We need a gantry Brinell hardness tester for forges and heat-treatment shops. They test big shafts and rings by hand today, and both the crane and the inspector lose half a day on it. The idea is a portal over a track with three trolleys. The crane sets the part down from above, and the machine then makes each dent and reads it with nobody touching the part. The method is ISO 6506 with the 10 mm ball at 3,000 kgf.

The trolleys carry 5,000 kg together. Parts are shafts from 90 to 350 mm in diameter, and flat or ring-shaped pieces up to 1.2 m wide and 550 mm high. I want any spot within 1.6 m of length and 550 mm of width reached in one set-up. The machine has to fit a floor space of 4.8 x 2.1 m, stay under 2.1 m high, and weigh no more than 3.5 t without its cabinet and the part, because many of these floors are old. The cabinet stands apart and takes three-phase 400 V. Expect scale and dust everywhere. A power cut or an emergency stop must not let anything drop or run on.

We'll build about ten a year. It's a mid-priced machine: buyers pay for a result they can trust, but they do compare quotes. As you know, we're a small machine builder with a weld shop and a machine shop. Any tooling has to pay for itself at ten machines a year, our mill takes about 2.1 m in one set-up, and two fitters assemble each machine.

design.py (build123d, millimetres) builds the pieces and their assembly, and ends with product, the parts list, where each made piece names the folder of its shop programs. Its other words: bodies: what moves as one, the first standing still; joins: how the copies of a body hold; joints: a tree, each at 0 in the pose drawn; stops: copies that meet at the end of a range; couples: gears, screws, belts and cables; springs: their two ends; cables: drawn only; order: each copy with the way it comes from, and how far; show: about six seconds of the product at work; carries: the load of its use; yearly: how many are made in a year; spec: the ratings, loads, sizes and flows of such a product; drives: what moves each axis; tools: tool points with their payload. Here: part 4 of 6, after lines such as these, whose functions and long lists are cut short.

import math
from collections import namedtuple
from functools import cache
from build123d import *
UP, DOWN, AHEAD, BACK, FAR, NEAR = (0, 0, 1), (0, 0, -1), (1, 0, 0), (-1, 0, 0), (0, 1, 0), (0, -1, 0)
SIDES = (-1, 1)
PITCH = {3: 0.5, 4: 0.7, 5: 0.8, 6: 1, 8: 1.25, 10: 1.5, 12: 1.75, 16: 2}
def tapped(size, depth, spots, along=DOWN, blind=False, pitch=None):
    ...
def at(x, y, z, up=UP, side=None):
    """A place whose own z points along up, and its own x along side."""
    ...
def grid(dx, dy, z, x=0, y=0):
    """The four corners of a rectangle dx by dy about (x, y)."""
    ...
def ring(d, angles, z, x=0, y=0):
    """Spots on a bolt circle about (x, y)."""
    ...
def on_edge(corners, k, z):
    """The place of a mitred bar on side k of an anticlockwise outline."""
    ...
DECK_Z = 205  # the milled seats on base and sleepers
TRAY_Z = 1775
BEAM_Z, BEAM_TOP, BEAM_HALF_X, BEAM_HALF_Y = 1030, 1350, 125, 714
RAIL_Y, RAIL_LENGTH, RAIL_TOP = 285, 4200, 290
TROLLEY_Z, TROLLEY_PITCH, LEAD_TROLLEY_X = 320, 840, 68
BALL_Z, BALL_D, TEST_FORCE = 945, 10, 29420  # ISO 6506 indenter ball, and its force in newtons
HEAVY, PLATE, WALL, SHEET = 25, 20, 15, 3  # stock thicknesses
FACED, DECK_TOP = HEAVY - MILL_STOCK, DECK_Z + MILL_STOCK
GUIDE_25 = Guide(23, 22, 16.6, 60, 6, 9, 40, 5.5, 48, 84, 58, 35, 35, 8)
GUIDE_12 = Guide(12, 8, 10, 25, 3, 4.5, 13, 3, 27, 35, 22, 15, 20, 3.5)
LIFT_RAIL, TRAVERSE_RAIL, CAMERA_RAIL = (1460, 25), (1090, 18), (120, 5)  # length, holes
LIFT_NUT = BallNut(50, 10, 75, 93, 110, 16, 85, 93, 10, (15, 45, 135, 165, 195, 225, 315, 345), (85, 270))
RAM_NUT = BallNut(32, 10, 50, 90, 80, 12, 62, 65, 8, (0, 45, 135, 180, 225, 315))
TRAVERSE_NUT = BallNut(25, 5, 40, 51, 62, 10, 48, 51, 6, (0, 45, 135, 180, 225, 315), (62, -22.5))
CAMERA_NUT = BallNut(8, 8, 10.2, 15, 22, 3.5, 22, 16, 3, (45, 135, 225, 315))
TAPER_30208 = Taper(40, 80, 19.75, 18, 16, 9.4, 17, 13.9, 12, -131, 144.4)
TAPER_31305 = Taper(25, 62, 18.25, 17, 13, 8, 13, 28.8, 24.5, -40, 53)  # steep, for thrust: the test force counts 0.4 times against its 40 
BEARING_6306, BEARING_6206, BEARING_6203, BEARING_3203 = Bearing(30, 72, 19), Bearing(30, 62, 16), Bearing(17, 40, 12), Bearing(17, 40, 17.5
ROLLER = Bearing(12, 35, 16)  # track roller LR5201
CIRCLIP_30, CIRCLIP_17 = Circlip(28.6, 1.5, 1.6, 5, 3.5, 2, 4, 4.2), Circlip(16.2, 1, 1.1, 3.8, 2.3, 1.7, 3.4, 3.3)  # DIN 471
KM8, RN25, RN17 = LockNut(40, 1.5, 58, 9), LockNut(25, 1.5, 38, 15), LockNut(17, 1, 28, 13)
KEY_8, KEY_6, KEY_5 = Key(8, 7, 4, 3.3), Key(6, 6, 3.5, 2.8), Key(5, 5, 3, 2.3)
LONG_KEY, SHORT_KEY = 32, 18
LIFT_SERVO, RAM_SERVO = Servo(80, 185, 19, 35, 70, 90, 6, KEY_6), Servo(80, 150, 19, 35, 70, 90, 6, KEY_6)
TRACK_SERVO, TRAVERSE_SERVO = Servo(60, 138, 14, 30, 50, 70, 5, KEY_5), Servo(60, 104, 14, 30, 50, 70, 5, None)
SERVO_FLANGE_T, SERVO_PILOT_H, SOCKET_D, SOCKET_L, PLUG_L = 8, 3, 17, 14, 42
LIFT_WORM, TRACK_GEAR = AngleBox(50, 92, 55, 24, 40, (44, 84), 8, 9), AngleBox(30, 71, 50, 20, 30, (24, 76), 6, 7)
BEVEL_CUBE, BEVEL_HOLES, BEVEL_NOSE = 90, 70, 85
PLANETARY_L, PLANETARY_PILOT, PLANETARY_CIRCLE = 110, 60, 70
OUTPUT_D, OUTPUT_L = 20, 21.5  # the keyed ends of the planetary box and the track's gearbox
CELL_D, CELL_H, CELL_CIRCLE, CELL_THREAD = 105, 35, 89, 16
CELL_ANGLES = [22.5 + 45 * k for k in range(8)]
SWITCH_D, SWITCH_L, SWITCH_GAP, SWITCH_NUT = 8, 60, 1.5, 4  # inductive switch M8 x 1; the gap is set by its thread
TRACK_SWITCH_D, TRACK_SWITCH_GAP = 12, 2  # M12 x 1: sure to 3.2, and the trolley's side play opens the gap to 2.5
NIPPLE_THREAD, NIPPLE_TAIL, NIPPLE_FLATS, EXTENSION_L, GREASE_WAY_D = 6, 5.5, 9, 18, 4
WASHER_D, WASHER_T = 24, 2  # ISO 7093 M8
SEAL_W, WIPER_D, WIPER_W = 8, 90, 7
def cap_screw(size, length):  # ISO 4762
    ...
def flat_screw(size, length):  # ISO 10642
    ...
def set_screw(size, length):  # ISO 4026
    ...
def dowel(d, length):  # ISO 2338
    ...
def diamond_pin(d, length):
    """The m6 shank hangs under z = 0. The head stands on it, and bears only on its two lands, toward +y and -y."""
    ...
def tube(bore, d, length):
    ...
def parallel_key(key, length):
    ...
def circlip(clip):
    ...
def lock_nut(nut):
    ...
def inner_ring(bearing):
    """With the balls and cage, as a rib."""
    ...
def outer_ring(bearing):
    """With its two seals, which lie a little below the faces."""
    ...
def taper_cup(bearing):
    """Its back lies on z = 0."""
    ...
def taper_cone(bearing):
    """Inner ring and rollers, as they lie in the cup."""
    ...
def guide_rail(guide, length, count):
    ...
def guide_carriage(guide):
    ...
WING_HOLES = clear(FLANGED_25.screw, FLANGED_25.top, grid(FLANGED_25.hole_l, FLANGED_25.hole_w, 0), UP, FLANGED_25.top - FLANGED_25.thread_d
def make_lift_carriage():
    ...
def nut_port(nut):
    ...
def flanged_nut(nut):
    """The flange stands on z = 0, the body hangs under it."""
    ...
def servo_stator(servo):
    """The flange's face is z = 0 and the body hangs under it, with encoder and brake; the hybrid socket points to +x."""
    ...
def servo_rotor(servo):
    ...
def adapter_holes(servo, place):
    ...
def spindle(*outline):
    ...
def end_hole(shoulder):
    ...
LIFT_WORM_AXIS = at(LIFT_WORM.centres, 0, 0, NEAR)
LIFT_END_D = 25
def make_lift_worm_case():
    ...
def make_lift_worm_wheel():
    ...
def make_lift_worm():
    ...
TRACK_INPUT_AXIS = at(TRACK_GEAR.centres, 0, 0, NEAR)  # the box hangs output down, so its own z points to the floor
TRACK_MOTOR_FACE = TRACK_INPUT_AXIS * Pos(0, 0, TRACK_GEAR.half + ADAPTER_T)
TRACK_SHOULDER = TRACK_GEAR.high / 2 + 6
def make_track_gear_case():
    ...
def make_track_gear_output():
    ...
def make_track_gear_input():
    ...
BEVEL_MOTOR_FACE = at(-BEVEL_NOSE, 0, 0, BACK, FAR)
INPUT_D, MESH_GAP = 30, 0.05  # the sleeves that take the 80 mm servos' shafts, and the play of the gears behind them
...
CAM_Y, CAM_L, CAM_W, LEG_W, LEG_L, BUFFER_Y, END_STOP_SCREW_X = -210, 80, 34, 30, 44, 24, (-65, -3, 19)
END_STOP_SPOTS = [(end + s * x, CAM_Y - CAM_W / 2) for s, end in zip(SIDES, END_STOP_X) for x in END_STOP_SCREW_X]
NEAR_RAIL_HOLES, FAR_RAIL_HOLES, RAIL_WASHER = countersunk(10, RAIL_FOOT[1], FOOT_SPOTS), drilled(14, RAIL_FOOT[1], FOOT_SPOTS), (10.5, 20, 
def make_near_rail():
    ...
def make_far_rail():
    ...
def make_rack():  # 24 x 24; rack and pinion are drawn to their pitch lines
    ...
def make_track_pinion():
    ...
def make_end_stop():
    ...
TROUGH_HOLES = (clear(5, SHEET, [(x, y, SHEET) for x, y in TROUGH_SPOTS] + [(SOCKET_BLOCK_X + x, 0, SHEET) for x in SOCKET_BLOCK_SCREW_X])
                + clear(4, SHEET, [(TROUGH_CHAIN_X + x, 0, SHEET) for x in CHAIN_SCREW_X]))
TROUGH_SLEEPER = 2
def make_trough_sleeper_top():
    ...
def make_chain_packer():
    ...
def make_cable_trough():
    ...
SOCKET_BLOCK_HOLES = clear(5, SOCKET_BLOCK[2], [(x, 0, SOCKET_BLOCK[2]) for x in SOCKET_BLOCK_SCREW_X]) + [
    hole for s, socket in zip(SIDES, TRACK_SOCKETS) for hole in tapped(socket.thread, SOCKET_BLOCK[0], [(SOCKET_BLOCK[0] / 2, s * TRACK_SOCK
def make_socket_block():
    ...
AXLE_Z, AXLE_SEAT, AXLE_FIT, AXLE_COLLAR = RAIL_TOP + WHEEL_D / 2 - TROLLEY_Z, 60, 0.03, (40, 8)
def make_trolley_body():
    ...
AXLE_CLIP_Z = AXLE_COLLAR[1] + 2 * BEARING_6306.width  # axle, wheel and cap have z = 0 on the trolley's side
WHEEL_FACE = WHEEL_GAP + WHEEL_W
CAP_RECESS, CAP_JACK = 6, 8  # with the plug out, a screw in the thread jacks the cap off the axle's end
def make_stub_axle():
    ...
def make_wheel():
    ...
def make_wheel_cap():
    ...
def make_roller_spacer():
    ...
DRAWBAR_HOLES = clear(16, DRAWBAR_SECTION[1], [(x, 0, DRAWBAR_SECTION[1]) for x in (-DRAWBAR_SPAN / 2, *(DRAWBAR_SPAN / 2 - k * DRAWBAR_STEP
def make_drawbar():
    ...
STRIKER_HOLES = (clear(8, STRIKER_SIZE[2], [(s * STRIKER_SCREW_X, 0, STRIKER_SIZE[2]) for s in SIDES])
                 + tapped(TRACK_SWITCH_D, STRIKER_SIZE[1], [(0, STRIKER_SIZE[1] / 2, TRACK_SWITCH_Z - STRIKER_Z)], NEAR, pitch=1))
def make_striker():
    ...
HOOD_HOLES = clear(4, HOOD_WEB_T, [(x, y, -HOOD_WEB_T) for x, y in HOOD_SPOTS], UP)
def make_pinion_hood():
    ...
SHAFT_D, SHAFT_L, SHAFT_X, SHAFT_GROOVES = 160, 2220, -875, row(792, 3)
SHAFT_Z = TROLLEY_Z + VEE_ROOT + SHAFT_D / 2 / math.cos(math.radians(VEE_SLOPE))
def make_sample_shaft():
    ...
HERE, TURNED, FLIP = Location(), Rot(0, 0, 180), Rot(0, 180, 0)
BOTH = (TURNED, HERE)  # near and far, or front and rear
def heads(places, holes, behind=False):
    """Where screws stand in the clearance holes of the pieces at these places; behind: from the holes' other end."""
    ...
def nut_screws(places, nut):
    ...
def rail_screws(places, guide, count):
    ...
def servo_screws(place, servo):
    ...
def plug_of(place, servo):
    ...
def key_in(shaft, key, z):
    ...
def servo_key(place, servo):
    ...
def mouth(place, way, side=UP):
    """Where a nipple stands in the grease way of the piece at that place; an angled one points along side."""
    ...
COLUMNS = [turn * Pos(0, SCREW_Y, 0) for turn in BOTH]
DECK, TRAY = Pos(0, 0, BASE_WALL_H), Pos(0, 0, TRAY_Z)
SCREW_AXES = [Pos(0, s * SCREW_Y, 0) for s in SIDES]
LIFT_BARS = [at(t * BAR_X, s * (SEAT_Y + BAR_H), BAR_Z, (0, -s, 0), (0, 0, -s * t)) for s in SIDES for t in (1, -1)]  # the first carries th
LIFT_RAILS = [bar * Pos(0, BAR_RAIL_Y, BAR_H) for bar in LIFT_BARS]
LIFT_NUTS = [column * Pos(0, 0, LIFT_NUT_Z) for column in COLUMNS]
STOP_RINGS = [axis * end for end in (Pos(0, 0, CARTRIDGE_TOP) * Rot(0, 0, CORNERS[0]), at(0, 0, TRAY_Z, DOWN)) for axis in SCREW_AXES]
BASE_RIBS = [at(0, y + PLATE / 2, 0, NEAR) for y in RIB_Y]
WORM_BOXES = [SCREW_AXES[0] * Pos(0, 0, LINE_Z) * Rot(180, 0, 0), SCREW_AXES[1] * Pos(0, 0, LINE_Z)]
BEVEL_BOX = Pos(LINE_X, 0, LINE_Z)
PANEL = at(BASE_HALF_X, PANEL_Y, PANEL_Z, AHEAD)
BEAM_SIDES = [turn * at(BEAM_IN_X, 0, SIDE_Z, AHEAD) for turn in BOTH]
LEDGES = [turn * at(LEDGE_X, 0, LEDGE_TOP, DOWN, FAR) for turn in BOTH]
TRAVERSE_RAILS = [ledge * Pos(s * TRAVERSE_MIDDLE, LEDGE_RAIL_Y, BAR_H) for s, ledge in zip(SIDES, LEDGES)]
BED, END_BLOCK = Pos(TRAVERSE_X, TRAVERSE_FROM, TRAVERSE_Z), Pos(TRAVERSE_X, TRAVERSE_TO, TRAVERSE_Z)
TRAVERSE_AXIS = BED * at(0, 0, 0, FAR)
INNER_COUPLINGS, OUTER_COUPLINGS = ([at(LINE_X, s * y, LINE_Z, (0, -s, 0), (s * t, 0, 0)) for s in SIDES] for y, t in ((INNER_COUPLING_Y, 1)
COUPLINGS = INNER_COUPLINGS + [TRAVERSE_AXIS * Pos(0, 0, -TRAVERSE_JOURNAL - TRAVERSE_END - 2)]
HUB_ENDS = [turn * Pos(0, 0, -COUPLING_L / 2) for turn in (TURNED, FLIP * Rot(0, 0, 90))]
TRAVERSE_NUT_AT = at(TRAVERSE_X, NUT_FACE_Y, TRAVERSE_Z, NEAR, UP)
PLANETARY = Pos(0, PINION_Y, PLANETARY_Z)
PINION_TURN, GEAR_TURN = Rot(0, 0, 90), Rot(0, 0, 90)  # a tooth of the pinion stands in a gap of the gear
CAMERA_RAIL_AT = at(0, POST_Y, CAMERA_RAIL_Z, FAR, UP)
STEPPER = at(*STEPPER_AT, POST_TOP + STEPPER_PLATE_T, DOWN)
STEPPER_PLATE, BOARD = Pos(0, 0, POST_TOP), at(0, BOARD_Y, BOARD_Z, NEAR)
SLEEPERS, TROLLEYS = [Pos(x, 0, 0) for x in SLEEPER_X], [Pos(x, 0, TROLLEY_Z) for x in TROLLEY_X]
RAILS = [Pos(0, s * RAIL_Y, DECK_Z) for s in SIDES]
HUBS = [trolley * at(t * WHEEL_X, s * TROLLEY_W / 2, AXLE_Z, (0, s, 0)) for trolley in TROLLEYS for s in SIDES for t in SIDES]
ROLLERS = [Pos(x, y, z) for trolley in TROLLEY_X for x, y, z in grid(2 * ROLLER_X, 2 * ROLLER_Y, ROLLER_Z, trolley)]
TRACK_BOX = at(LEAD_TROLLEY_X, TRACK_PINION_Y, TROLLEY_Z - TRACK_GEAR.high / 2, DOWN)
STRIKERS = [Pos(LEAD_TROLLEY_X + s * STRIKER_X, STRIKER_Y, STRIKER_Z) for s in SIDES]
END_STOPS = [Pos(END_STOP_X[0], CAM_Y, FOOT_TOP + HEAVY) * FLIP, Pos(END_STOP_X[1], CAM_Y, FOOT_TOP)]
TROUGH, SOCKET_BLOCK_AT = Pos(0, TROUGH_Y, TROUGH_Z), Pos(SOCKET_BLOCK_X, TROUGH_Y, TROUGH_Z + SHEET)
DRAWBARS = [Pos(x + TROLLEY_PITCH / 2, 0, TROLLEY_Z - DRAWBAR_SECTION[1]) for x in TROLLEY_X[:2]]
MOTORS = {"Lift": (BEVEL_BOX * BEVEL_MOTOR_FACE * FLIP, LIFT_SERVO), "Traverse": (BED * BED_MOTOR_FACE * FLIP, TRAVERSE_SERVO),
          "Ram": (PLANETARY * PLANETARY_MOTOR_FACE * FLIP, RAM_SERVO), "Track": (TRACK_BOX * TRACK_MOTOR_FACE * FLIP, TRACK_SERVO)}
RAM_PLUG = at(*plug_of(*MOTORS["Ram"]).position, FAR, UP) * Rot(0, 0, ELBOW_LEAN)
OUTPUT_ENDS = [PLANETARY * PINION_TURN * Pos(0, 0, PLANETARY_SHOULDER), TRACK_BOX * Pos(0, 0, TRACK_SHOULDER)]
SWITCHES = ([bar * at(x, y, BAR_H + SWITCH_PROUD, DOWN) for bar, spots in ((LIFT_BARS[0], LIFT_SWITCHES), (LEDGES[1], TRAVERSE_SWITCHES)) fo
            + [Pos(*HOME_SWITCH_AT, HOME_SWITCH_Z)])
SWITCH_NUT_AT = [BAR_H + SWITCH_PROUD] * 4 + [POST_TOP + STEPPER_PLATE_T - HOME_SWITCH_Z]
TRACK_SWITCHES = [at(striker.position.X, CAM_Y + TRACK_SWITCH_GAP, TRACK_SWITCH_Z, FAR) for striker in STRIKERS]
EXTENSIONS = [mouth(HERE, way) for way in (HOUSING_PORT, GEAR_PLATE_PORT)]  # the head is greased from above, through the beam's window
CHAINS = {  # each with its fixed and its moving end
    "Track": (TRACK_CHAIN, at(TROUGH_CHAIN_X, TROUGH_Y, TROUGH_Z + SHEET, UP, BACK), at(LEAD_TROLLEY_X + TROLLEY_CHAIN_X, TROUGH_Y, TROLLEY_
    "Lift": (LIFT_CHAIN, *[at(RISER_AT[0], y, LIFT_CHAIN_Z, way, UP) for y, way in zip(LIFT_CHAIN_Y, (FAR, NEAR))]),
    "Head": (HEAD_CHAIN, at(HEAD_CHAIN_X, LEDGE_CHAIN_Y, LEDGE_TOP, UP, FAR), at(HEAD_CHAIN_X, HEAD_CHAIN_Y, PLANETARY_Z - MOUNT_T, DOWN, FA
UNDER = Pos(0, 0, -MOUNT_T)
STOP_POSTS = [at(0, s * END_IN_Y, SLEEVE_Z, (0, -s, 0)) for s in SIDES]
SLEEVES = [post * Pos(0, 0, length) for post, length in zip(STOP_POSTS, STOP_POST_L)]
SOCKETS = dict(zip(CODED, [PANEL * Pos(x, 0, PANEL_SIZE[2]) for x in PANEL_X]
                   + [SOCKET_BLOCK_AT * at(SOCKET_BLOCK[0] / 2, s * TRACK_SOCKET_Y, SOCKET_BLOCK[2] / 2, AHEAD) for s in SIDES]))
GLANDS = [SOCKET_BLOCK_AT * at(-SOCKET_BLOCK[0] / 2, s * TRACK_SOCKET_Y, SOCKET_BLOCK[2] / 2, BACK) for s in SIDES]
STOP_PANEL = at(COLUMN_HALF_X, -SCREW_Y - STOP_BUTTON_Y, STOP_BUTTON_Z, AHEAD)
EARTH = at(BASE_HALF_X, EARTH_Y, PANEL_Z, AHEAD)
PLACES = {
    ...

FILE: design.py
    "Cable grommet": [rib * Pos(*RIB_WAY, PLATE) for rib in BASE_RIBS[:2]] + [BEAM_SIDES[1] * Pos(SIDE_WAY[0], SIDE_WAY[1] - SIDE_Z, WALL)],
    "Drive pad": [Pos(LINE_X, 0, BASE_WALL_H - PAD_H)],
    "Socket panel": [PANEL],
    **{name: [place] for name, place in SOCKETS.items()},
    "Bearing cartridge": COLUMNS,
    "Lift bearing cup": [axis * way for axis in SCREW_AXES for way in (Pos(0, 0, UPPER_CUP_Z), at(0, 0, LOWER_CUP_Z, DOWN))],
    "Lift seal": [axis * Pos(0, 0, CARTRIDGE_TOP - SEAL_W - 1) for axis in SCREW_AXES],
    "Lift lock nut": [axis * at(0, 0, LIFT_NUT_SEAT, DOWN) for axis in SCREW_AXES],
    "Lift ball screw": SCREW_AXES,
    "Lift ball nut": LIFT_NUTS,
    "Lift key": [axis * key_in(LIFT_END_D, KEY_8, LIFT_KEY_Z) for axis in SCREW_AXES],
    "Stop ring": STOP_RINGS,
    "Lower stop tube": [place * Pos(0, 0, STOP_RING_T) for place in STOP_RINGS[:2]],
    "Upper stop tube": [place * Pos(0, 0, STOP_RING_T) for place in STOP_RINGS[2:]],
    "Lower screw cover": [axis * Pos(0, 0, LOWER_COVER_Z) for axis in SCREW_AXES],
    "Upper screw cover": [axis * Pos(0, 0, UPPER_COVER_Z) for axis in SCREW_AXES],
    "Lift worm case": WORM_BOXES,
    "Lift worm": [box * LIFT_WORM_AXIS for box in WORM_BOXES],
    "Bevel case": [BEVEL_BOX],
    "Bevel output": [BEVEL_BOX * at(0, 0, 0, FAR)],
    "Bevel input": [BEVEL_BOX * at(0, 0, 0, BACK)],
    "Cross shaft": [at(LINE_X, s * (INNER_COUPLING_Y + OUTER_COUPLING_Y) / 2, LINE_Z, FAR) for s in SIDES],
    "Coupling spider": COUPLINGS + OUTER_COUPLINGS,
    "Coupling hub": [coupling * end for coupling in COUPLINGS for end in HUB_ENDS] + [coupling * HUB_ENDS[1] for coupling in OUTER_COUPLINGS],
    "Split hub": [coupling * HUB_ENDS[0] for coupling in OUTER_COUPLINGS],
    "Near column shell": [COLUMNS[0] * Pos(0, 0, COLUMN_Z)],
    "Far column shell": [COLUMNS[1] * Pos(0, 0, COLUMN_Z)],
    "Column flange": [column * end for column in COLUMNS for end in (Pos(0, 0, DECK_Z + FACED) * FLIP, Pos(0, 0, TRAY_Z - FACED))],
    "Column dowel": [Pos(*near_dowels(z - 15)[0]) for z in (DECK_Z, TRAY_Z)],
    "Diamond pin": [at(*near_dowels(z)[1], way) for z, way in ((DECK_Z, DOWN), (TRAY_Z, UP))],
    "Switch bar": LIFT_BARS[:1],
    "Guide bar": LIFT_BARS[1:],
    "Lift rail": LIFT_RAILS,
    "Lift carriage": [at(t * GUIDE_X, s * SEAT_Y, z, (0, -s, 0), UP) for s in SIDES for t in (1, -1) for z in LIFT_CARRIAGE_Z],
    "Near stop post": STOP_POSTS[:1],
    "Far stop post": STOP_POSTS[1:],
    "Stop sleeve": SLEEVES,
    "Proximity switch": SWITCHES,
    "Switch nut": [switch * Pos(0, 0, z) for switch, z in zip(SWITCHES, SWITCH_NUT_AT)],
    "Track switch": TRACK_SWITCHES,
    "Track switch nut": [at(switch.position.X, STRIKER_Y + STRIKER_SIZE[1] / 2, TRACK_SWITCH_Z, FAR) for switch in TRACK_SWITCHES],
    "Cable riser": [Pos(*RISER_AT, DECK_TOP)],
    **{f"{axis} {part}": [place] for axis, (_, *ends) in CHAINS.items() for part, place in zip(("chain", "chain end"), ends)},
    "Column tab": [CHAINS["Lift"][1] * UNDER],
    "Beam tab": [CHAINS["Lift"][2] * UNDER],
    "Chain shoe": [CHAINS["Head"][2] * UNDER],
    "Chain packer": [CHAINS["Track"][2] * Pos(0, 0, -PACKER_T)],
    "Stop plate": [STOP_PANEL],
    "Stop button": [STOP_PANEL * Pos(0, 0, SHEET)],
    "Stop contacts": [STOP_PANEL],
    "Tray floor": [TRAY],
    "Rim side": [on_edge(TRAY_PLAN, k, TRAY_Z) for k in (0, 4)],
    "Rim corner": [on_edge(TRAY_PLAN, k, TRAY_Z) for k in (1, 3, 5, 7)],
    "Rim end": [on_edge(TRAY_PLAN, k, TRAY_Z) for k in (2, 6)],
    "Top seat": [axis * Pos(0, 0, TRAY_Z) for axis in SCREW_AXES],
    "Top bearing outer": [axis * Pos(0, 0, LIFT_TOP_SHOULDER) for axis in SCREW_AXES],
    "Top circlip": [axis * Pos(0, 0, LIFT_CLIP_Z) for axis in SCREW_AXES],
    "Beam prop": [at(s * PROP_X, 0, TRAY_Z + FACED, UP, FAR) for s in SIDES],
    "Beam top": [Pos(0, 0, BEAM_TOP - HEAVY)],
    "Beam side": BEAM_SIDES[:1],
    "Beam rear side": BEAM_SIDES[1:],
    "Beam end": [turn * at(0, END_IN_Y, SIDE_Z, FAR, BACK) for turn in BOTH],
    "Beam rib": [turn * at(BEAM_IN_X, y - BEAM_RIB_T / 2, LEDGE_TOP, FAR, BACK) for turn in BOTH for y in BEAM_RIB_Y],
    "Lug gusset": [turn * at(x, END_IN_Y + HEAVY, BEAM_TOP - HEAVY, AHEAD) for turn in BOTH for x in (-GUSSET_X - GUSSET_T, GUSSET_X)],
    "Front ledge": LEDGES[:1],
    "Rear ledge": LEDGES[1:],
    "Beam guard": [Pos(0, 0, BEAM_Z)],
    "Traverse rail": TRAVERSE_RAILS,
    "Traverse carriage": [ledge * Pos(s * HEAD_CARRIAGE_Y, LEDGE_RAIL_Y, BAR_H) for ledge in LEDGES for s in SIDES],
    "Traverse bed": [BED],
    "Bearing retainer": [TRAVERSE_AXIS],
    "Traverse end block": [END_BLOCK],
    "Traverse ball screw": [TRAVERSE_AXIS],
    "Traverse ball nut": [TRAVERSE_NUT_AT],

    "Fixed bearing outer": [TRAVERSE_AXIS * Pos(0, 0, -BEARING_3203.width)],
    "Traverse lock nut": [TRAVERSE_AXIS * at(0, 0, -BEARING_3203.width, DOWN)],
    "Loose bearing outer": [TRAVERSE_AXIS * Pos(0, 0, TRAVERSE_L)],
    "Traverse circlip": [TRAVERSE_AXIS * Pos(0, 0, TRAVERSE_L + BEARING_6203.width)],
    "Ram bush": [Pos(0, 0, z) for z in (UPPER_BUSH_TOP - BUSH_L, HEAD_TOP)],
    "Ram wiper": [Pos(0, 0, HEAD_Z)],
    "Ram key": [at(0, -HOUSING_Y / 2, RAM_KEY_Z, FAR, UP)],
    "Grease nipple": [mouth(column, CARTRIDGE_PORT) for column in COLUMNS] + [mouth(TRAVERSE_NUT_AT, nut_port(TRAVERSE_NUT)), mouth(HERE, RAM_SCREW_PORT, AHEAD)],
    "Angled nipple": [mouth(nut, nut_port(LIFT_NUT)) for nut in LIFT_NUTS] + [stem * Pos(0, 0, EXTENSION_L) for stem in EXTENSIONS],
    "Nipple extension": EXTENSIONS,
    "Housing dowel": [Pos(x, y, z - 10) for x, y, z in HOUSING_DOWELS],
    "Stop collar": [Pos(0, 0, RAM_TOP)],
    "Ram ball nut": [Pos(0, 0, RAM_TOP + STOP_COLLAR_T)],
    "Ram ball screw": [GEAR_TURN],
    "Ram bearing cup": [at(0, 0, RAM_CUP_Z[0], DOWN), Pos(0, 0, RAM_CUP_Z[1])],
    "Ram gear": [GEAR_TURN * Pos(0, 0, GEAR_Z)],
    "Gear key": [GEAR_TURN * key_in(TAPER_31305.bore, KEY_8, GEAR_Z + GEAR_W / 2)],
    "Ram lock nut": [Pos(0, 0, GEAR_Z + GEAR_W)],
    "Ram pinion": OUTPUT_ENDS[:1],
    "Pinion key": [end * key_in(OUTPUT_D, KEY_6, OUTPUT_L / 2) for end in OUTPUT_ENDS],
    "Pinion washer": [end * Pos(0, 0, GEAR_W) for end in OUTPUT_ENDS],
    "Planetary case": [PLANETARY],
    "Planetary output": [PLANETARY * PINION_TURN],
    "Planetary input": [PLANETARY * at(0, 0, 0, DOWN, NEAR)],
    "Gear cover": [Pos(0, 0, GEAR_PLATE_TOP)],
    "Indenter ball": [Pos(0, 0, BALL_Z)],
    "Camera rail": [CAMERA_RAIL_AT],
    "Camera carriage": [at(0, POST_Y, SLIDE_Z, FAR, UP)],
    "Stepper plate": [STEPPER_PLATE],
    "Stepper": [STEPPER],
    "Stepper nut": [Pos(*STEPPER_AT, CARRIER_TOP)],
    "Home flag": [Pos(0, 0, CARRIER_TOP)],
    "Lens": [Pos(0, CAMERA_Y, 0)],
    "Camera": [Pos(0, CAMERA_Y, LENS_TOP)],
    "Ring light": [Pos(0, CAMERA_Y, LENS_Z - LIGHT_T)],
    "Standoff": [at(x, POST_Y - POST_T, z, NEAR) for x, z in BOARD_SPOTS],
    "Amplifier board": [BOARD],
    "Sleeper top": [sleeper * Pos(0, 0, DECK_TOP - PLATE) for k, sleeper in enumerate(SLEEPERS) if k != TROUGH_SLEEPER],
    "Trough sleeper top": [SLEEPERS[TROUGH_SLEEPER] * Pos(0, 0, DECK_TOP - PLATE)],
    "Sleeper side": [sleeper * turn * at(SLEEPER_W / 2 - PLATE, 0, 0, AHEAD) for sleeper in SLEEPERS for turn in BOTH],
    "Sleeper end": [sleeper * turn * at(0, SLEEPER_HALF, 0, NEAR) for sleeper in SLEEPERS for turn in BOTH],
    "Sleeper rib": [sleeper * turn * at(0, RAIL_Y + PLATE / 2, 0, NEAR) for sleeper in SLEEPERS for turn in BOTH],
    "Anchor lug": [sleeper * turn * Pos(0, SLEEPER_HALF, 0) for sleeper in SLEEPERS for turn in BOTH],
    "Near rail": RAILS[:1],
    "Far rail": RAILS[1:],
    "Rail washer": heads(RAILS[1:], FAR_RAIL_HOLES),
    "Rack": [Pos(RACK_X, RACK_Y, FOOT_TOP)],
    "End stop": END_STOPS,
    "Buffer": [stop * at(0, BUFFER_Y, HEAVY / 2, BACK) for stop in END_STOPS],
    "Cable trough": [TROUGH],
    "Socket block": [SOCKET_BLOCK_AT],
    "Power gland": GLANDS[:1],
    "Signal gland": GLANDS[1:],
    "Trolley body": TROLLEYS,
    "Wheel bearing outer": [hub * Pos(0, 0, AXLE_COLLAR[1] + k * BEARING_6306.width) for hub in HUBS for k in (0, 1)],
    "Wheel circlip": [hub * Pos(0, 0, AXLE_CLIP_Z) for hub in HUBS],
    "Guide roller": ROLLERS,
    "Roller spacer": [roller * Pos(0, 0, ROLLER.width) for roller in ROLLERS],
    "Drawbar": DRAWBARS,
    "Striker": STRIKERS,
    "Track gear case": [TRACK_BOX],
    "Track gear input": [TRACK_BOX * TRACK_INPUT_AXIS],
    "Track pinion": OUTPUT_ENDS[1:],
    "Servo key": [servo_key(*MOTORS[axis]) for axis in ("Lift", "Ram")],
    "Track servo key": [servo_key(*MOTORS["Track"])],
    "Pinion hood": [Pos(LEAD_TROLLEY_X, TRACK_PINION_Y, TROLLEY_Z)],
    "Servo plug": [plug_of(*MOTORS[axis]) for axis in ("Lift", "Traverse", "Track")],
    "Angled plug": [RAM_PLUG],
    "Sample shaft": [at(SHAFT_X, 0, SHAFT_Z, AHEAD)],
    **{name: [HERE] for name in ("Head plate", "Ram housing", "Ram", "Load cell", "Indenter chuck", "Indenter holder", "Ball cap", "Gear plate", "Nut bracket", "Camera post", "Camera carrier")},
    **{name: HUBS for name in ("Stub axle", "Wheel", "Wheel cap")},
    **{f"{axis} servo {part}": [place] for axis, (place, _) in MOTORS.items() for part in ("stator", "rotor")},
}
PLACES.update({name: PLACES[mate] for name, mate in {
    "Lift bearing cone": "Lift bearing cup", "Lift worm wheel": "Lift worm case", "Top bearing inner": "Top bearing outer", "Fixed bearing inner": "Fixed bearing outer",
    "Loose bearing inner": "Loose bearing outer", "Ram bearing cone": "Ram bearing cup", "Stepper screw": "Stepper", "Light shield": "Lens",
    "Wheel bearing inner": "Wheel bearing outer", "Guide roller inner": "Guide roller", "Track gear output": "Track gear case", "Hub shell": "Split hub"}.items()})

CAP, FLAT, SET = "ISO4762", "ISO10642", "ISO4026"
SCREWS = {  # standard, size, length, places; set screws, and screws that turn with their piece or bear on plastic, go in with threadlocker
    "Panel screw": (CAP, 5, 16, heads([PANEL], PANEL_HOLES)),
    "Hatch screw": (FLAT, 5, 12, heads(PLACES["Hatch cover"], HATCH_HOLES)),
    "Service screw": (FLAT, 6, 16, heads(PLACES["Service cover"], SERVICE_COVER_HOLES)),
    "Earth screw": (CAP, 6, 12, [EARTH * Pos(0, 0, EARTH_WASHER_T)]),
    "Grommet screw": (CAP, 4, 10, heads(PLACES["Cable grommet"], GROMMET_HOLE)),
    "Stop ring screw": (CAP, 5, 16, heads(STOP_RINGS, STOP_RING_HOLES)),
    "Stop plate screw": (FLAT, 4, 10, heads([STOP_PANEL], STOP_PLATE_HOLES)),
    "Cartridge screw": (CAP, 10, 45, heads(COLUMNS, CARTRIDGE_HOLES)),
    "Gearbox bolt": (CAP, 8, 110, [at(*spot, DOWN) for spot in grid(BEVEL_HOLES, BEVEL_HOLES, LINE_Z - BEVEL_CUBE / 2, LINE_X)]),
    "Worm box bolt": (CAP, 8, 100, [axis * at(*spot, DOWN) for axis in SCREW_AXES for spot in grid(*LIFT_WORM.holes, LINE_Z - LIFT_WORM.high / 2 + LIFT_WORM.sunk)]),
    **{f"{axis} servo screw": (CAP, servo.size, 4 * servo.size - 4, servo_screws(place, servo)) for axis, (place, servo) in MOTORS.items()},
    "Coupling screw": (CAP, 4, 12, [hub * at(*HUB_SCREW, FAR) for hub in PLACES["Coupling hub"]]),
    "Shell screw": (CAP, 4, 12, heads(PLACES["Hub shell"], SHELL_HOLES)),
    "Column foot screw": (CAP, 12, 45, heads([DECK], FOOT_HOLES, behind=True)),
    "Column head screw": (CAP, 12, 30, heads([TRAY], HEAD_HOLES)),
    "Lift rail screw": (CAP, 6, 25, rail_screws(LIFT_RAILS, GUIDE_25, LIFT_RAIL[1])),
    "Lift carriage screw": (CAP, 6, 25, heads(PLACES["Lift carriage"], WING_HOLES)),
    "Lift nut screw": (CAP, 10, 30, nut_screws(LIFT_NUTS, LIFT_NUT)),
    "Stop screw": (CAP, 6, 16, heads(SLEEVES, SLEEVE_HOLE)),
    "Seat screw": (CAP, 6, 16, heads(PLACES["Top seat"], SEAT_HOLES)),
    "Prop screw": (CAP, 6, 60, heads(PLACES["Beam prop"], PROP_HOLES)),
    "Guard screw": (FLAT, 4, 10, heads(PLACES["Beam guard"], GUARD_HOLES)),
    "Traverse rail screw": (CAP, 6, 25, rail_screws(TRAVERSE_RAILS, GUIDE_25, TRAVERSE_RAIL[1])),
    "Traverse mount screw": (CAP, 6, 50, heads(LEDGES[:1], FRONT_LEDGE_HOLES)),
    "End block screw": (CAP, 6, 20, heads([END_BLOCK], END_BLOCK_HOLES)),
    "Retainer screw": (CAP, 4, 10, [TRAVERSE_AXIS * Pos(*spot) for spot in grid(RETAINER_HOLES, RETAINER_HOLES, SHEET)]),
    "Traverse nut screw": (CAP, 6, 20, nut_screws([TRAVERSE_NUT_AT], TRAVERSE_NUT)),
    "Bracket screw": (CAP, 8, 50, heads([HERE], BRACKET_HOLES)),
    "Head carriage screw": (CAP, 6, 25, heads([HERE], HEAD_PLATE_HOLES[:16])),
    "Housing screw": (CAP, 10, 30, heads([HERE], HEAD_PLATE_HOLES[16:20])),
    "Post screw": (CAP, 5, 25, heads([HERE], HEAD_PLATE_HOLES[20:])),
    "Gear plate screw": (CAP, 10, 50, heads([HERE], GEAR_PLATE_TOP_HOLES[:4])),
    "Planetary screw": (CAP, 6, 16, heads([HERE], GEAR_PLATE_TOP_HOLES[4:])),
    "Pinion screw": (CAP, 8, 16, [end * Pos(0, 0, GEAR_W + WASHER_T) for end in OUTPUT_ENDS]),
    "Cover screw": (CAP, 4, 10, [Pos(x, y, GEAR_PLATE_TOP + COVER_EAR_T) for x, y in COVER_EARS]),
    "Ram nut screw": (CAP, 8, 35, nut_screws(PLACES["Ram ball nut"], RAM_NUT)),
    "Ram key screw": (CAP, 4, 12, heads(PLACES["Ram key"], RAM_KEY_HOLES)),
    "Cell screw": (CAP, 6, 50, [at(*spot, DOWN) for spot in ring(CELL_CIRCLE, CELL_ANGLES, CELL_Z)]),
    "Chuck set screw": (SET, 5, 8, [at(HOLDER_SHANK / 2 + 8, 0, CHUCK_SCREW_Z, AHEAD)]),
    "Lens set screw": (SET, 5, 8, [at(-LENS_D / 2 - 8, CAMERA_Y, z, BACK) for z in (SLIDE_Z, SHIELD_SCREW_Z)]),
    "Camera rail screw": (CAP, 3, 10, rail_screws([CAMERA_RAIL_AT], GUIDE_12, CAMERA_RAIL[1])),
    "Camera stop screw": (CAP, 5, 10, [at(*CAMERA_STOP, FAR)]),
    "Carrier screw": (CAP, 3, 10, heads([HERE], CARRIER_FRONT_HOLES)),
    "Stepper plate screw": (CAP, 5, 12, heads([STEPPER_PLATE], STEPPER_PLATE_HOLES[:3])),
    "Stepper mount screw": (CAP, 3, 10, heads([STEPPER_PLATE], STEPPER_PLATE_HOLES[3:], behind=True)),
    "Stepper nut screw": (CAP, 3, 30, heads([HERE], CARRIER_NUT_HOLES)),
    "Board screw": (CAP, 3, 6, [BOARD * Pos(*spot) for spot in grid(*BOARD_SCREWS, BOARD_SIZE[2])]),
    "Flag screw": (CAP, 3, 8, heads(PLACES["Home flag"], FLAG_HOLES)),
    "Chain screw": (FLAT, 4, 12, heads(CHAINS["Lift"][1:] + CHAINS["Head"][1:], CHAIN_HOLES)),
    "Track chain screw": (FLAT, 4, 20, heads(CHAINS["Track"][1:], CHAIN_HOLES)),
    "Shoe screw": (CAP, 4, 20, heads([HERE], SHELF_HOLES)),
    "Levelling screw": (SET, 16, JACK_L, [lug * Pos(*hole.at[:2], JACK_L) for lug in PLACES["Anchor lug"] for hole in JACK_HOLES]),
    "Rail screw": (FLAT, 10, 30, heads(RAILS[:1], NEAR_RAIL_HOLES)),
    "Gauge screw": (CAP, 10, 35, [washer * Pos(0, 0, RAIL_WASHER[2]) for washer in PLACES["Rail washer"]]),
    "Rack screw": (CAP, 6, 30, [Pos(RACK_X + x, RACK_Y, FOOT_TOP + RACK_H - RACK_SUNK) for x in RACK_SCREW_X]),
    "End stop screw": (CAP, 8, 35, [Pos(x, y, FOOT_TOP + HEAVY) for x, y in END_STOP_SPOTS]),
    "Trough screw": (CAP, 5, 12, heads([TROUGH], TROUGH_HOLES[:len(TROUGH_SPOTS)])),
    "Socket block screw": (CAP, 5, 45, heads([SOCKET_BLOCK_AT], SOCKET_BLOCK_HOLES)),
    "Cap plug": (SET, CAP_JACK, 8, [hub * Pos(0, 0, WHEEL_FACE) for hub in HUBS]),
    "Hood screw": (CAP, 4, 12, heads(PLACES["Pinion hood"], HOOD_HOLES)),
    "Roller screw": (CAP, 12, 70, [roller * FLIP for roller in ROLLERS]),
    "Drawbar screw": (CAP, 16, 30, heads(DRAWBARS, DRAWBAR_HOLES[:2], behind=True)),
    "Striker screw": (CAP, 8, 120, heads(STRIKERS, STRIKER_HOLES, behind=True)),
    "Track gearbox screw": (CAP, 6, 80, [TRACK_BOX * Pos(*spot) for spot in grid(*TRACK_GEAR.holes, TRACK_GEAR.high / 2 - TRACK_GEAR.sunk)]),
}
PLACES.update({name: screw[3] for name, screw in SCREWS.items()})


def screws(name):
    standard, size, length, places = SCREWS[name]
    return [place * {CAP: cap_screw, FLAT: flat_screw, SET: set_screw}[standard](size, length) for place in places]


def copies(name, shape):
    return [place * shape for place in PLACES[name]]


def sockets(name):
    return copies(name, panel_socket(CODED[name]))


if __name__ == "__main__":
    assembly = Compound(children=[
        *copies("Base deck", make_base_deck()),  # Base deck
        *copies("Base front", make_base_front()),  # Base front
        *copies("Base rear", make_base_rear()),  # Base rear
        *copies("Base slant", make_base_slant()),  # Base slant
        *copies("Service wall", make_service_wall()),  # Service wall
        *copies("Service cover", make_service_cover()),  # Service cover
        *copies("Base end", make_base_end()),  # Base end
        *copies("Base rib", make_base_rib()),  # Base rib
        *copies("Hatch cover", make_hatch_cover()),  # Hatch cover
        *copies("Earth washer", tube(6.4, 12, EARTH_WASHER_T)),  # Earth washer
        *copies("Cable grommet", make_cable_grommet()),  # Cable grommet
        *copies("Drive pad", make_drive_pad()),  # Drive pad
        *copies("Socket panel", make_socket_panel()),  # Socket panel
        *sockets("Ram socket"),  # Ram socket
        *sockets("Traverse socket"),  # Traverse socket
        *sockets("Head socket"),  # Head socket
        *sockets("Camera socket"),  # Camera socket
        *sockets("Traverse limit socket"),  # Traverse limit socket
        *sockets("Lift socket"),  # Lift socket
        *sockets("Lift limit socket"),  # Lift limit socket
        *sockets("Stop socket"),  # Stop socket
        *sockets("Track socket"),  # Track socket
        *sockets("Track limit socket"),  # Track limit socket
        *copies("Bearing cartridge", make_bearing_cartridge()),  # Bearing cartridge
        *copies("Lift bearing cup", taper_cup(TAPER_30208)),  # Lift bearing cup
        *copies("Lift seal", tube(LIFT_NUT.screw, TAPER_30208.d, SEAL_W)),  # Lift seal
        *copies("Lift lock nut", lock_nut(KM8)),  # Lift lock nut
        *copies("Lift ball screw", make_lift_screw()),  # Lift ball screw
        *copies("Lift ball nut", flanged_nut(LIFT_NUT)),  # Lift ball nut
        *copies("Lift key", parallel_key(KEY_8, LONG_KEY)),  # Lift key
        *copies("Stop ring", make_stop_ring()),  # Stop ring
        *copies("Lower stop tube", make_lower_stop_tube()),  # Lower stop tube
        *copies("Upper stop tube", make_upper_stop_tube()),  # Upper stop tube
        *copies("Lower screw cover", spiral_cover(*LOWER_COVER)),  # Lower screw cover
        *copies("Upper screw cover", spiral_cover(*UPPER_COVER)),  # Upper screw cover
        *copies("Lift worm case", make_lift_worm_case()),  # Lift worm case
        *copies("Lift worm", make_lift_worm()),  # Lift worm
        *copies("Bevel case", make_bevel_case()),  # Bevel case
        *copies("Bevel output", spindle(*bevel_outline())),  # Bevel output
        *copies("Bevel input", input_shaft(INPUT_D / 2 + MESH_GAP, BEVEL_NOSE)),  # Bevel input
        *copies("Cross shaft", make_cross_shaft()),  # Cross shaft
        *copies("Coupling hub", make_coupling_hub()),  # Coupling hub
        *copies("Coupling spider", make_coupling_spider()),  # Coupling spider
        *copies("Split hub", make_split_hub()),  # Split hub
        *copies("Hub shell", make_hub_shell()),  # Hub shell
        *copies("Near column shell", make_near_column_shell()),  # Near column shell
        *copies("Far column shell", make_far_column_shell()),  # Far column shell
        *copies("Column flange", make_column_flange()),  # Column flange
        *copies("Column dowel", dowel(12, 30)),  # Column dowel
        *copies("Diamond pin", diamond_pin(12, 30)),  # Diamond pin
        *copies("Switch bar", make_switch_bar()),  # Switch bar
        *copies("Guide bar", make_guide_bar()),  # Guide bar
        *copies("Lift rail", guide_rail(GUIDE_25, *LIFT_RAIL)),  # Lift rail
        *copies("Lift carriage", make_lift_carriage()),  # Lift carriage
        *copies("Near stop post", make_near_stop_post()),  # Near stop post
        *copies("Far stop post", make_far_stop_post()),  # Far stop post
        *copies("Stop sleeve", make_stop_sleeve()),  # Stop sleeve
        *copies("Proximity switch", proximity_switch(SWITCH_D)),  # Proximity switch
        *copies("Switch nut", switch_nut(SWITCH_D)),  # Switch nut
        *copies("Track switch", proximity_switch(TRACK_SWITCH_D)),  # Track switch
        *copies("Track switch nut", switch_nut(TRACK_SWITCH_D)),  # Track switch nut
        *copies("Cable riser", make_cable_riser()),  # Cable riser
        *copies("Column tab", make_chain_tab()),  # Column tab
        *copies("Beam tab", make_chain_tab()),  # Beam tab
        *copies("Chain shoe", make_chain_shoe()),  # Chain shoe
        *copies("Chain packer", make_chain_packer()),  # Chain packer
        *copies("Track chain", chain_strand(TRACK_CHAIN, fixed_links(TRACK_CHAIN))),  # Track chain
        *copies("Track chain end", chain_strand(TRACK_CHAIN, moving_links(TRACK_CHAIN))),  # Track chain end
        *copies("Lift chain", chain_strand(LIFT_CHAIN, fixed_links(LIFT_CHAIN))),  # Lift chain
        *copies("Lift chain end", chain_strand(LIFT_CHAIN, moving_links(LIFT_CHAIN))),  # Lift chain end
        *copies("Head chain", chain_strand(HEAD_CHAIN, fixed_links(HEAD_CHAIN))),  # Head chain
        *copies("Head chain end", chain_strand(HEAD_CHAIN, HEAD_END_LINKS)),  # Head chain end
        *copies("Stop plate", make_stop_plate()),  # Stop plate
        *copies("Stop button", make_stop_button()),  # Stop button
        *copies("Stop contacts", make_stop_contacts()),  # Stop contacts
        *copies("Tray floor", make_tray_floor()),  # Tray floor
        *copies("Rim side", make_rim_side()),  # Rim side
        *copies("Rim corner", make_rim_corner()),  # Rim corner
        *copies("Rim end", make_rim_end()),  # Rim end
        *copies("Top seat", make_top_seat()),  # Top seat
        *copies("Top bearing outer", outer_ring(BEARING_6206)),  # Top bearing outer
        *copies("Top circlip", circlip(CIRCLIP_30)),  # Top circlip
        *copies("Beam prop", make_beam_prop()),  # Beam prop
        *copies("Beam top", make_beam_top()),  # Beam top
        *copies("Beam side", make_beam_side()),  # Beam side

        *copies("Beam rear side", make_beam_rear_side()),  # Beam rear side
        *copies("Beam end", make_beam_end()),  # Beam end
        *copies("Beam rib", make_beam_rib()),  # Beam rib
        *copies("Lug gusset", make_lug_gusset()),  # Lug gusset
        *copies("Front ledge", make_front_ledge()),  # Front ledge
        *copies("Rear ledge", make_rear_ledge()),  # Rear ledge
        *copies("Beam guard", make_beam_guard()),  # Beam guard
        *copies("Traverse rail", guide_rail(GUIDE_25, *TRAVERSE_RAIL)),  # Traverse rail
        *copies("Traverse carriage", guide_carriage(GUIDE_25)),  # Traverse carriage
        *copies("Traverse bed", make_traverse_bed()),  # Traverse bed
        *copies("Bearing retainer", make_bearing_retainer()),  # Bearing retainer
        *copies("Traverse end block", make_traverse_end_block()),  # Traverse end block
        *copies("Traverse ball screw", make_traverse_screw()),  # Traverse ball screw
        *copies("Traverse ball nut", flanged_nut(TRAVERSE_NUT)),  # Traverse ball nut
        *copies("Fixed bearing outer", outer_ring(BEARING_3203)),  # Fixed bearing outer
        *copies("Traverse lock nut", lock_nut(RN17)),  # Traverse lock nut
        *copies("Loose bearing outer", outer_ring(BEARING_6203)),  # Loose bearing outer
        *copies("Traverse circlip", circlip(CIRCLIP_17)),  # Traverse circlip
        *copies("Ram bush", make_ram_bush()),  # Ram bush
        *copies("Ram wiper", tube(RAM_D - RAM_PLAY, WIPER_D, WIPER_W)),  # Ram wiper
        *copies("Ram key", make_ram_key()),  # Ram key
        *copies("Grease nipple", make_grease_nipple()),  # Grease nipple
        *copies("Angled nipple", make_angled_nipple()),  # Angled nipple
        *copies("Nipple extension", make_nipple_extension()),  # Nipple extension
        *copies("Stop collar", make_stop_collar()),  # Stop collar
        *copies("Housing dowel", dowel(6, 20)),  # Housing dowel
        *copies("Ram ball nut", flanged_nut(RAM_NUT)),  # Ram ball nut
        *copies("Ram ball screw", make_ram_screw()),  # Ram ball screw
        *copies("Ram bearing cup", taper_cup(TAPER_31305)),  # Ram bearing cup
        *copies("Ram gear", make_ram_gear()),  # Ram gear
        *copies("Gear key", parallel_key(KEY_8, SHORT_KEY)),  # Gear key
        *copies("Ram lock nut", lock_nut(RN25)),  # Ram lock nut
        *copies("Ram pinion", make_ram_pinion()),  # Ram pinion
        *copies("Pinion key", parallel_key(KEY_6, SHORT_KEY)),  # Pinion key
        *copies("Pinion washer", tube(8.4, WASHER_D, WASHER_T)),  # Pinion washer
        *copies("Planetary case", make_planetary_case()),  # Planetary case
        *copies("Planetary output", make_planetary_output()),  # Planetary output
        *copies("Planetary input", input_shaft(PLANET_DEPTH + MESH_GAP, PLANETARY_L)),  # Planetary input
        *copies("Gear cover", make_gear_cover()),  # Gear cover
        *copies("Indenter ball", make_indenter_ball()),  # Indenter ball
        *copies("Camera rail", guide_rail(GUIDE_12, *CAMERA_RAIL)),  # Camera rail
        *copies("Camera carriage", guide_carriage(GUIDE_12)),  # Camera carriage
        *copies("Stepper plate", make_stepper_plate()),  # Stepper plate
        *copies("Stepper", make_stepper()),  # Stepper
        *copies("Stepper nut", flanged_nut(CAMERA_NUT)),  # Stepper nut
        *copies("Home flag", make_home_flag()),  # Home flag
        *copies("Lens", make_lens()),  # Lens
        *copies("Camera", make_camera()),  # Camera
        *copies("Ring light", tube(24, SHIELD_BORE - 0.1, LIGHT_T)),  # Ring light
        *copies("Standoff", make_standoff()),  # Standoff
        *copies("Amplifier board", make_amplifier_board()),  # Amplifier board
        *copies("Sleeper top", make_sleeper_top()),  # Sleeper top
        *copies("Trough sleeper top", make_trough_sleeper_top()),  # Trough sleeper top
        *copies("Sleeper side", make_sleeper_side()),  # Sleeper side
        *copies("Sleeper end", make_sleeper_end()),  # Sleeper end
        *copies("Sleeper rib", make_sleeper_rib()),  # Sleeper rib
        *copies("Anchor lug", make_anchor_lug()),  # Anchor lug
        *copies("Near rail", make_near_rail()),  # Near rail
        *copies("Far rail", make_far_rail()),  # Far rail
        *copies("Rail washer", tube(*RAIL_WASHER)),  # Rail washer
        *copies("Rack", make_rack()),  # Rack
        *copies("End stop", make_end_stop()),  # End stop
        *copies("Buffer", make_buffer()),  # Buffer
        *copies("Cable trough", make_cable_trough()),  # Cable trough
        *copies("Socket block", make_socket_block()),  # Socket block
        *copies("Power gland", cable_gland(GLAND_20)),  # Power gland
        *copies("Signal gland", cable_gland(GLAND_16)),  # Signal gland
        *copies("Trolley body", make_trolley_body()),  # Trolley body
        *copies("Wheel bearing outer", outer_ring(BEARING_6306)),  # Wheel bearing outer
        *copies("Wheel circlip", circlip(CIRCLIP_30)),  # Wheel circlip
        *copies("Guide roller", outer_ring(ROLLER)),  # Guide roller
        *copies("Roller spacer", make_roller_spacer()),  # Roller spacer
        *copies("Drawbar", make_drawbar()),  # Drawbar
        *copies("Striker", make_striker()),  # Striker
        *copies("Track gear case", make_track_gear_case()),  # Track gear case
        *copies("Track gear input", make_track_gear_input()),  # Track gear input
        *copies("Track pinion", make_track_pinion()),  # Track pinion
        *copies("Pinion hood", make_pinion_hood()),  # Pinion hood
        *copies("Servo key", parallel_key(KEY_6, SHORT_KEY)),  # Servo key
        *copies("Track servo key", parallel_key(KEY_5, SHORT_KEY)),  # Track servo key
        *copies("Servo plug", make_servo_plug()),  # Servo plug
        *copies("Angled plug", make_angled_plug()),  # Angled plug
        *copies("Sample shaft", make_sample_shaft()),  # Sample shaft
        *copies("Head plate", make_head_plate()),  # Head plate
        *copies("Ram housing", make_ram_housing()),  # Ram housing
        *copies("Ram", make_ram()),  # Ram
        *copies("Load cell", make_load_cell()),  # Load cell
        *copies("Indenter chuck", make_indenter_chuck()),  # Indenter chuck
        *copies("Indenter holder", make_indenter_holder()),  # Indenter holder
        *copies("Ball cap", make_ball_cap()),  # Ball cap
        *copies("Gear plate", make_gear_plate()),  # Gear plate
        *copies("Nut bracket", make_nut_bracket()),  # Nut bracket
        *copies("Camera post", make_camera_post()),  # Camera post
        *copies("Camera carrier", make_camera_carrier()),  # Camera carrier
        *copies("Stub axle", make_stub_axle()),  # Stub axle
        *copies("Wheel", make_wheel()),  # Wheel
        *copies("Wheel cap", make_wheel_cap()),  # Wheel cap
        *copies("Lift servo stator", servo_stator(LIFT_SERVO)),  # Lift servo stator
        *copies("Lift servo rotor", servo_rotor(LIFT_SERVO)),  # Lift servo rotor
        *copies("Traverse servo stator", servo_stator(TRAVERSE_SERVO)),  # Traverse servo stator
        *copies("Traverse servo rotor", servo_rotor(TRAVERSE_SERVO)),  # Traverse servo rotor
        *copies("Ram servo stator", servo_stator(RAM_SERVO)),  # Ram servo stator
        *copies("Ram servo rotor", servo_rotor(RAM_SERVO)),  # Ram servo rotor
        *copies("Track servo stator", servo_stator(TRACK_SERVO)),  # Track servo stator
        *copies("Track servo rotor", servo_rotor(TRACK_SERVO)),  # Track servo rotor
        *copies("Lift bearing cone", taper_cone(TAPER_30208)),  # Lift bearing cone
        *copies("Lift worm wheel", make_lift_worm_wheel()),  # Lift worm wheel
        *copies("Top bearing inner", inner_ring(BEARING_6206)),  # Top bearing inner
        *copies("Fixed bearing inner", inner_ring(BEARING_3203)),  # Fixed bearing inner
        *copies("Loose bearing inner", inner_ring(BEARING_6203)),  # Loose bearing inner
        *copies("Ram bearing cone", taper_cone(TAPER_31305)),  # Ram bearing cone
        *copies("Stepper screw", spindle(*stepper_outline())),  # Stepper screw
        *copies("Light shield", make_light_shield()),  # Light shield
        *copies("Wheel bearing inner", inner_ring(BEARING_6306)),  # Wheel bearing inner
        *copies("Guide roller inner", inner_ring(ROLLER)),  # Guide roller inner
        *copies("Track gear output", make_track_gear_output()),  # Track gear output
        *screws("Panel screw"),  # Panel screw
        *screws("Hatch screw"),  # Hatch screw
        *screws("Service screw"),  # Service screw
        *screws("Earth screw"),  # Earth screw
        *screws("Grommet screw"),  # Grommet screw
        *screws("Stop ring screw"),  # Stop ring screw
        *screws("Stop plate screw"),  # Stop plate screw
        *screws("Cartridge screw"),  # Cartridge screw
        *screws("Gearbox bolt"),  # Gearbox bolt
        *screws("Worm box bolt"),  # Worm box bolt
        *screws("Lift servo screw"),  # Lift servo screw
        *screws("Traverse servo screw"),  # Traverse servo screw
        *screws("Ram servo screw"),  # Ram servo screw
        *screws("Track servo screw"),  # Track servo screw
        *screws("Coupling screw"),  # Coupling screw
        *screws("Shell screw"),  # Shell screw
        *screws("Column foot screw"),  # Column foot screw
        *screws("Column head screw"),  # Column head screw
        *screws("Lift rail screw"),  # Lift rail screw
        *screws("Lift carriage screw"),  # Lift carriage screw
        *screws("Lift nut screw"),  # Lift nut screw
        *screws("Stop screw"),  # Stop screw
        *screws("Seat screw"),  # Seat screw
        *screws("Prop screw"),  # Prop screw
        *screws("Guard screw"),  # Guard screw
        *screws("Traverse rail screw"),  # Traverse rail screw
        *screws("Traverse mount screw"),  # Traverse mount screw
        *screws("End block screw"),  # End block screw
        *screws("Retainer screw"),  # Retainer screw
        *screws("Traverse nut screw"),  # Traverse nut screw
        *screws("Bracket screw"),  # Bracket screw
        *screws("Head carriage screw"),  # Head carriage screw
        *screws("Housing screw"),  # Housing screw
        *screws("Post screw"),  # Post screw
        *screws("Gear plate screw"),  # Gear plate screw
        *screws("Planetary screw"),  # Planetary screw
        *screws("Pinion screw"),  # Pinion screw
        *screws("Cover screw"),  # Cover screw
        *screws("Ram nut screw"),  # Ram nut screw
        *screws("Ram key screw"),  # Ram key screw
        *screws("Cell screw"),  # Cell screw
        *screws("Chuck set screw"),  # Chuck set screw
        *screws("Lens set screw"),  # Lens set screw
        *screws("Camera rail screw"),  # Camera rail screw
        *screws("Camera stop screw"),  # Camera stop screw
        *screws("Carrier screw"),  # Carrier screw
        *screws("Stepper plate screw"),  # Stepper plate screw
        *screws("Stepper mount screw"),  # Stepper mount screw
        *screws("Stepper nut screw"),  # Stepper nut screw
        *screws("Board screw"),  # Board screw
        *screws("Flag screw"),  # Flag screw
        *screws("Chain screw"),  # Chain screw
        *screws("Track chain screw"),  # Track chain screw
        *screws("Shoe screw"),  # Shoe screw
        *screws("Levelling screw"),  # Levelling screw
        *screws("Rail screw"),  # Rail screw
        *screws("Gauge screw"),  # Gauge screw
        *screws("Rack screw"),  # Rack screw
        *screws("End stop screw"),  # End stop screw
        *screws("Trough screw"),  # Trough screw
        *screws("Socket block screw"),  # Socket block screw
        *screws("Cap plug"),  # Cap plug
        *screws("Hood screw"),  # Hood screw
        *screws("Roller screw"),  # Roller screw
        *screws("Drawbar screw"),  # Drawbar screw
        *screws("Striker screw"),  # Striker screw
        *screws("Track gearbox screw"),  # Track gearbox screw
    ])

# ---------------------------------------------------------------- the pieces

GREY, DARK, VIOLET, BLACK, BRIGHT, CAST_ALU = "#85878f paint", "#3a3b40 paint", "#4f4b96 paint", "blackened steel", "bright steel", "#2b2d31 paint"
BLUED = "#4a4888 paint"
S235, DUCTILE, C45, ALLOY, ALU = "mild steel S235", "ductile iron", "steel C45", "alloy steel 42CrMo4", "aluminium 6061-T6"


def male(d, pitch, z0, z1):
    return [{"male": True, "d": d, "pitch": pitch, "from": [0, 0, z0], "to": [0, 0, z1]}]


def female(holes):
    return [{"male": False, "d": h.d, "pitch": h.pitch, "from": list(h.at), "to": list(Vector(h.at) + Vector(h.along) * h.depth)} for h in holes]


def switch_threads(holes):
    return female([h for h in holes if (h.d, h.pitch) in ((SWITCH_D, 1), (TRACK_SWITCH_D, 1))])


def made(material, finish, *titles, **more):
    return {title: {"folder": title.lower().replace(" ", "_"), "material": material, "finish": finish, **more} for title in titles}


def unit(sold_as, *parts):
    """The parts of one bought unit, each as (name, material, finish, grams, threads)."""
    return {name: {"bought": sold_as, "material": material, "finish": finish, "grams": grams, **({"threads": threads[0]} if threads else {})}
            for name, material, finish, grams, *threads in parts}


def ball_nut_thread(nut):
    return female(tapped(nut.screw, nut.length, [(0, 0, nut.flange_t)], pitch=nut.lead) + nut_port(nut)[:1])


def lock_thread(nut):
    return female(tapped(nut.thread, nut.high, [(0, 0, 0)], UP, pitch=nut.pitch))


def servo_unit(axis, sold_as, grams):
    servo = MOTORS[axis][1]
    socket = [{"male": True, "d": SOCKET_D, "pitch": 1, "from": [servo.flange / 2, 0, -servo.length / 2], "to": [servo.flange / 2 + SOCKET_L, 0, -servo.length / 2]}]
    return unit(sold_as, (f"{axis} servo stator", "aluminium", "black paint", round(0.75 * grams), socket), (f"{axis} servo rotor", "steel", BRIGHT, round(0.25 * grams)))


def bearing_unit(sold_as, outer, inner, grams, outer_share=0.55):
    return unit(sold_as, (outer, "bearing steel", "ground steel", round(outer_share * grams)), (inner, "bearing steel", "ground steel", round((1 - outer_share) * grams)))


def chain_unit(axis, grams_a_link):
    chain = CHAINS[axis][0]
    fixed, others = fixed_links(chain), moving_links(chain) + math.ceil(math.pi * chain.radius / chain.pitch)
    return unit(f"energy chain {chain.width} x {chain.high}, R{chain.radius}, {fixed + others} links of {chain.pitch} that open, with end brackets and strain relief",
                (f"{axis} chain", "PA6-GF30", "black plastic", grams_a_link * (fixed + 1)), (f"{axis} chain end", "PA6-GF30", "black plastic", grams_a_link * (others + 1)))


def socket_unit(name, sold_as, grams):
    return unit(f"panel socket {sold_as}", (name, "brass", "nickel", grams, male(CODED[name].thread, 1.5, 0, -SOCKET_TAIL)))


NIPPLE_STUD = male(NIPPLE_THREAD, PITCH[NIPPLE_THREAD], 0, -NIPPLE_TAIL)
CRANE_RAIL = "crane rail A75, DIN 536, 4200 long, foot cut to 140, planed straight within 0.2 and drilled"
PIECES = {
    **made(S235, GREY, "Base deck", "Base front", "Base rear", "Base slant", "Service wall", "Service cover", "Base end", "Base rib", "Drive pad", "Socket panel", "Tray floor", "Rim side", "Rim corner", "Rim end",
           "Beam top", "Beam side", "Beam rear side", "Beam end", "Lug gusset", "Beam guard", "Hatch cover", "Sleeper top", "Trough sleeper top", "Sleeper side", "Sleeper end", "Sleeper rib", "Anchor lug"),
    **made(S235, "yellow paint", "Stop plate", "Beam prop"),
    **made(S235, VIOLET, "Near column shell", "Far column shell", "Column flange", "Guide bar", "Cable riser"),
    **made(S235, VIOLET, "Column tab", folder="chain_tab"),
    **made(S235, GREY, "Beam tab", folder="chain_tab"),
    **made(S235, VIOLET, "Switch bar", threads=switch_threads(SWITCH_BAR_HOLES)),
    **made(S235, DARK, "Beam rib", "Front ledge", "Cable trough", "Stop ring", "Lower stop tube", "Upper stop tube", "Near stop post", "Far stop post"),
    **made(S235, DARK, "Rear ledge", threads=switch_threads(REAR_LEDGE_HOLES)),
    **made(DUCTILE, GREY, "Trolley body"),
    **made(S235, BLACK, "Head plate", "Drawbar", "End stop", "Socket block", "Bearing retainer", "Roller spacer", "Chain shoe", "Chain packer", "Home flag"),
    **made(S235, BLACK, "Striker", threads=switch_threads(STRIKER_HOLES)),
    **made(S235, BLACK, "Stepper plate", threads=switch_threads(STEPPER_PLATE_HOLES)),
    **made(C45, BLACK, "Bearing cartridge", "Top seat", "Ram housing", "Gear plate", "Traverse bed", "Traverse end block"),
    **made(C45, "zinc steel", "Cross shaft"),
    **made(C45, GREY, "Wheel cap"),
    **made(ALLOY, "grey steel", "Wheel"),
    **made(ALLOY, "chrome", "Ram"),
    **made(ALLOY, BLACK, "Stub axle", "Ram key", "Stop collar", "Ram gear", "Ram pinion", "Indenter chuck"),
    **made(ALLOY, BLACK, "Indenter holder", threads=male(NOSE_D, NOSE_PITCH, NOSE_Z, HOLDER_RELIEF[1])),
    **made(ALLOY, BLACK, "Ball cap", threads=female(tapped(NOSE_D, CAP_THREAD_L, [(0, 0, COLLAR_Z)], pitch=NOSE_PITCH))),
    **made("phosphor bronze", "bronze", "Ram bush"),
    **made(ALU, "black anodised aluminium", "Nut bracket", "Camera post", "Camera carrier", "Light shield"),
    **made("PA12", "black plastic", "Gear cover", "Pinion hood", "Cable grommet"),
    **made("FR4", "green", "Amplifier board"),
    **servo_unit("Lift", "AC servo motor 80 mm, 1 kW, 3.18 N m, 400 V, 24 V brake, absolute encoder, thermal protector", 4000),
    **servo_unit("Ram", "AC servo motor 80 mm, 750 W, 2.39 N m, 400 V, 24 V brake, absolute encoder, thermal protector", 3300),
    **servo_unit("Track", "AC servo motor 60 mm, 400 W, 1.27 N m, 400 V, 24 V brake, absolute encoder, thermal protector", 1700),
    **servo_unit("Traverse", "AC servo motor 60 mm, 400 W, 1.27 N m, 400 V, absolute encoder, thermal protector", 1200),
    **unit("worm gearbox size 50, 40:1, hollow bore 25, 76 N m", ("Lift worm case", "aluminium", CAST_ALU, 2000), ("Lift worm wheel", "bronze", "bronze", 1150), ("Lift worm", "steel", BRIGHT, 350)),
    **unit("hypoid and spur gearbox, 50:1, 92% either way, for a 60 mm servo, 80 N m", ("Track gear case", "aluminium", CAST_ALU, 1400, female(adapter_holes(TRACK_SERVO, TRACK_MOTOR_FACE))),
           ("Track gear output", "steel", BRIGHT, 750, female(end_hole(TRACK_SHOULDER))), ("Track gear input", "steel", BRIGHT, 210)),
    **unit("spiral bevel gearbox 90, 1:1, through shaft, for an 80 mm servo", ("Bevel case", "aluminium", CAST_ALU, 2600, female(adapter_holes(LIFT_SERVO, BEVEL_MOTOR_FACE))),
           ("Bevel output", "steel", BRIGHT, 400), ("Bevel input", "steel", BRIGHT, 320)),
    **unit("planetary gearbox 80, 20:1, for an 80 mm servo, 120 N m", ("Planetary case", "steel", BLACK, 1600, female(PLANETARY_HOLES + adapter_holes(RAM_SERVO, PLANETARY_MOTOR_FACE))),
           ("Planetary output", "steel", BRIGHT, 790, female(end_hole(PLANETARY_SHOULDER))), ("Planetary input", "steel", BRIGHT, 240)),
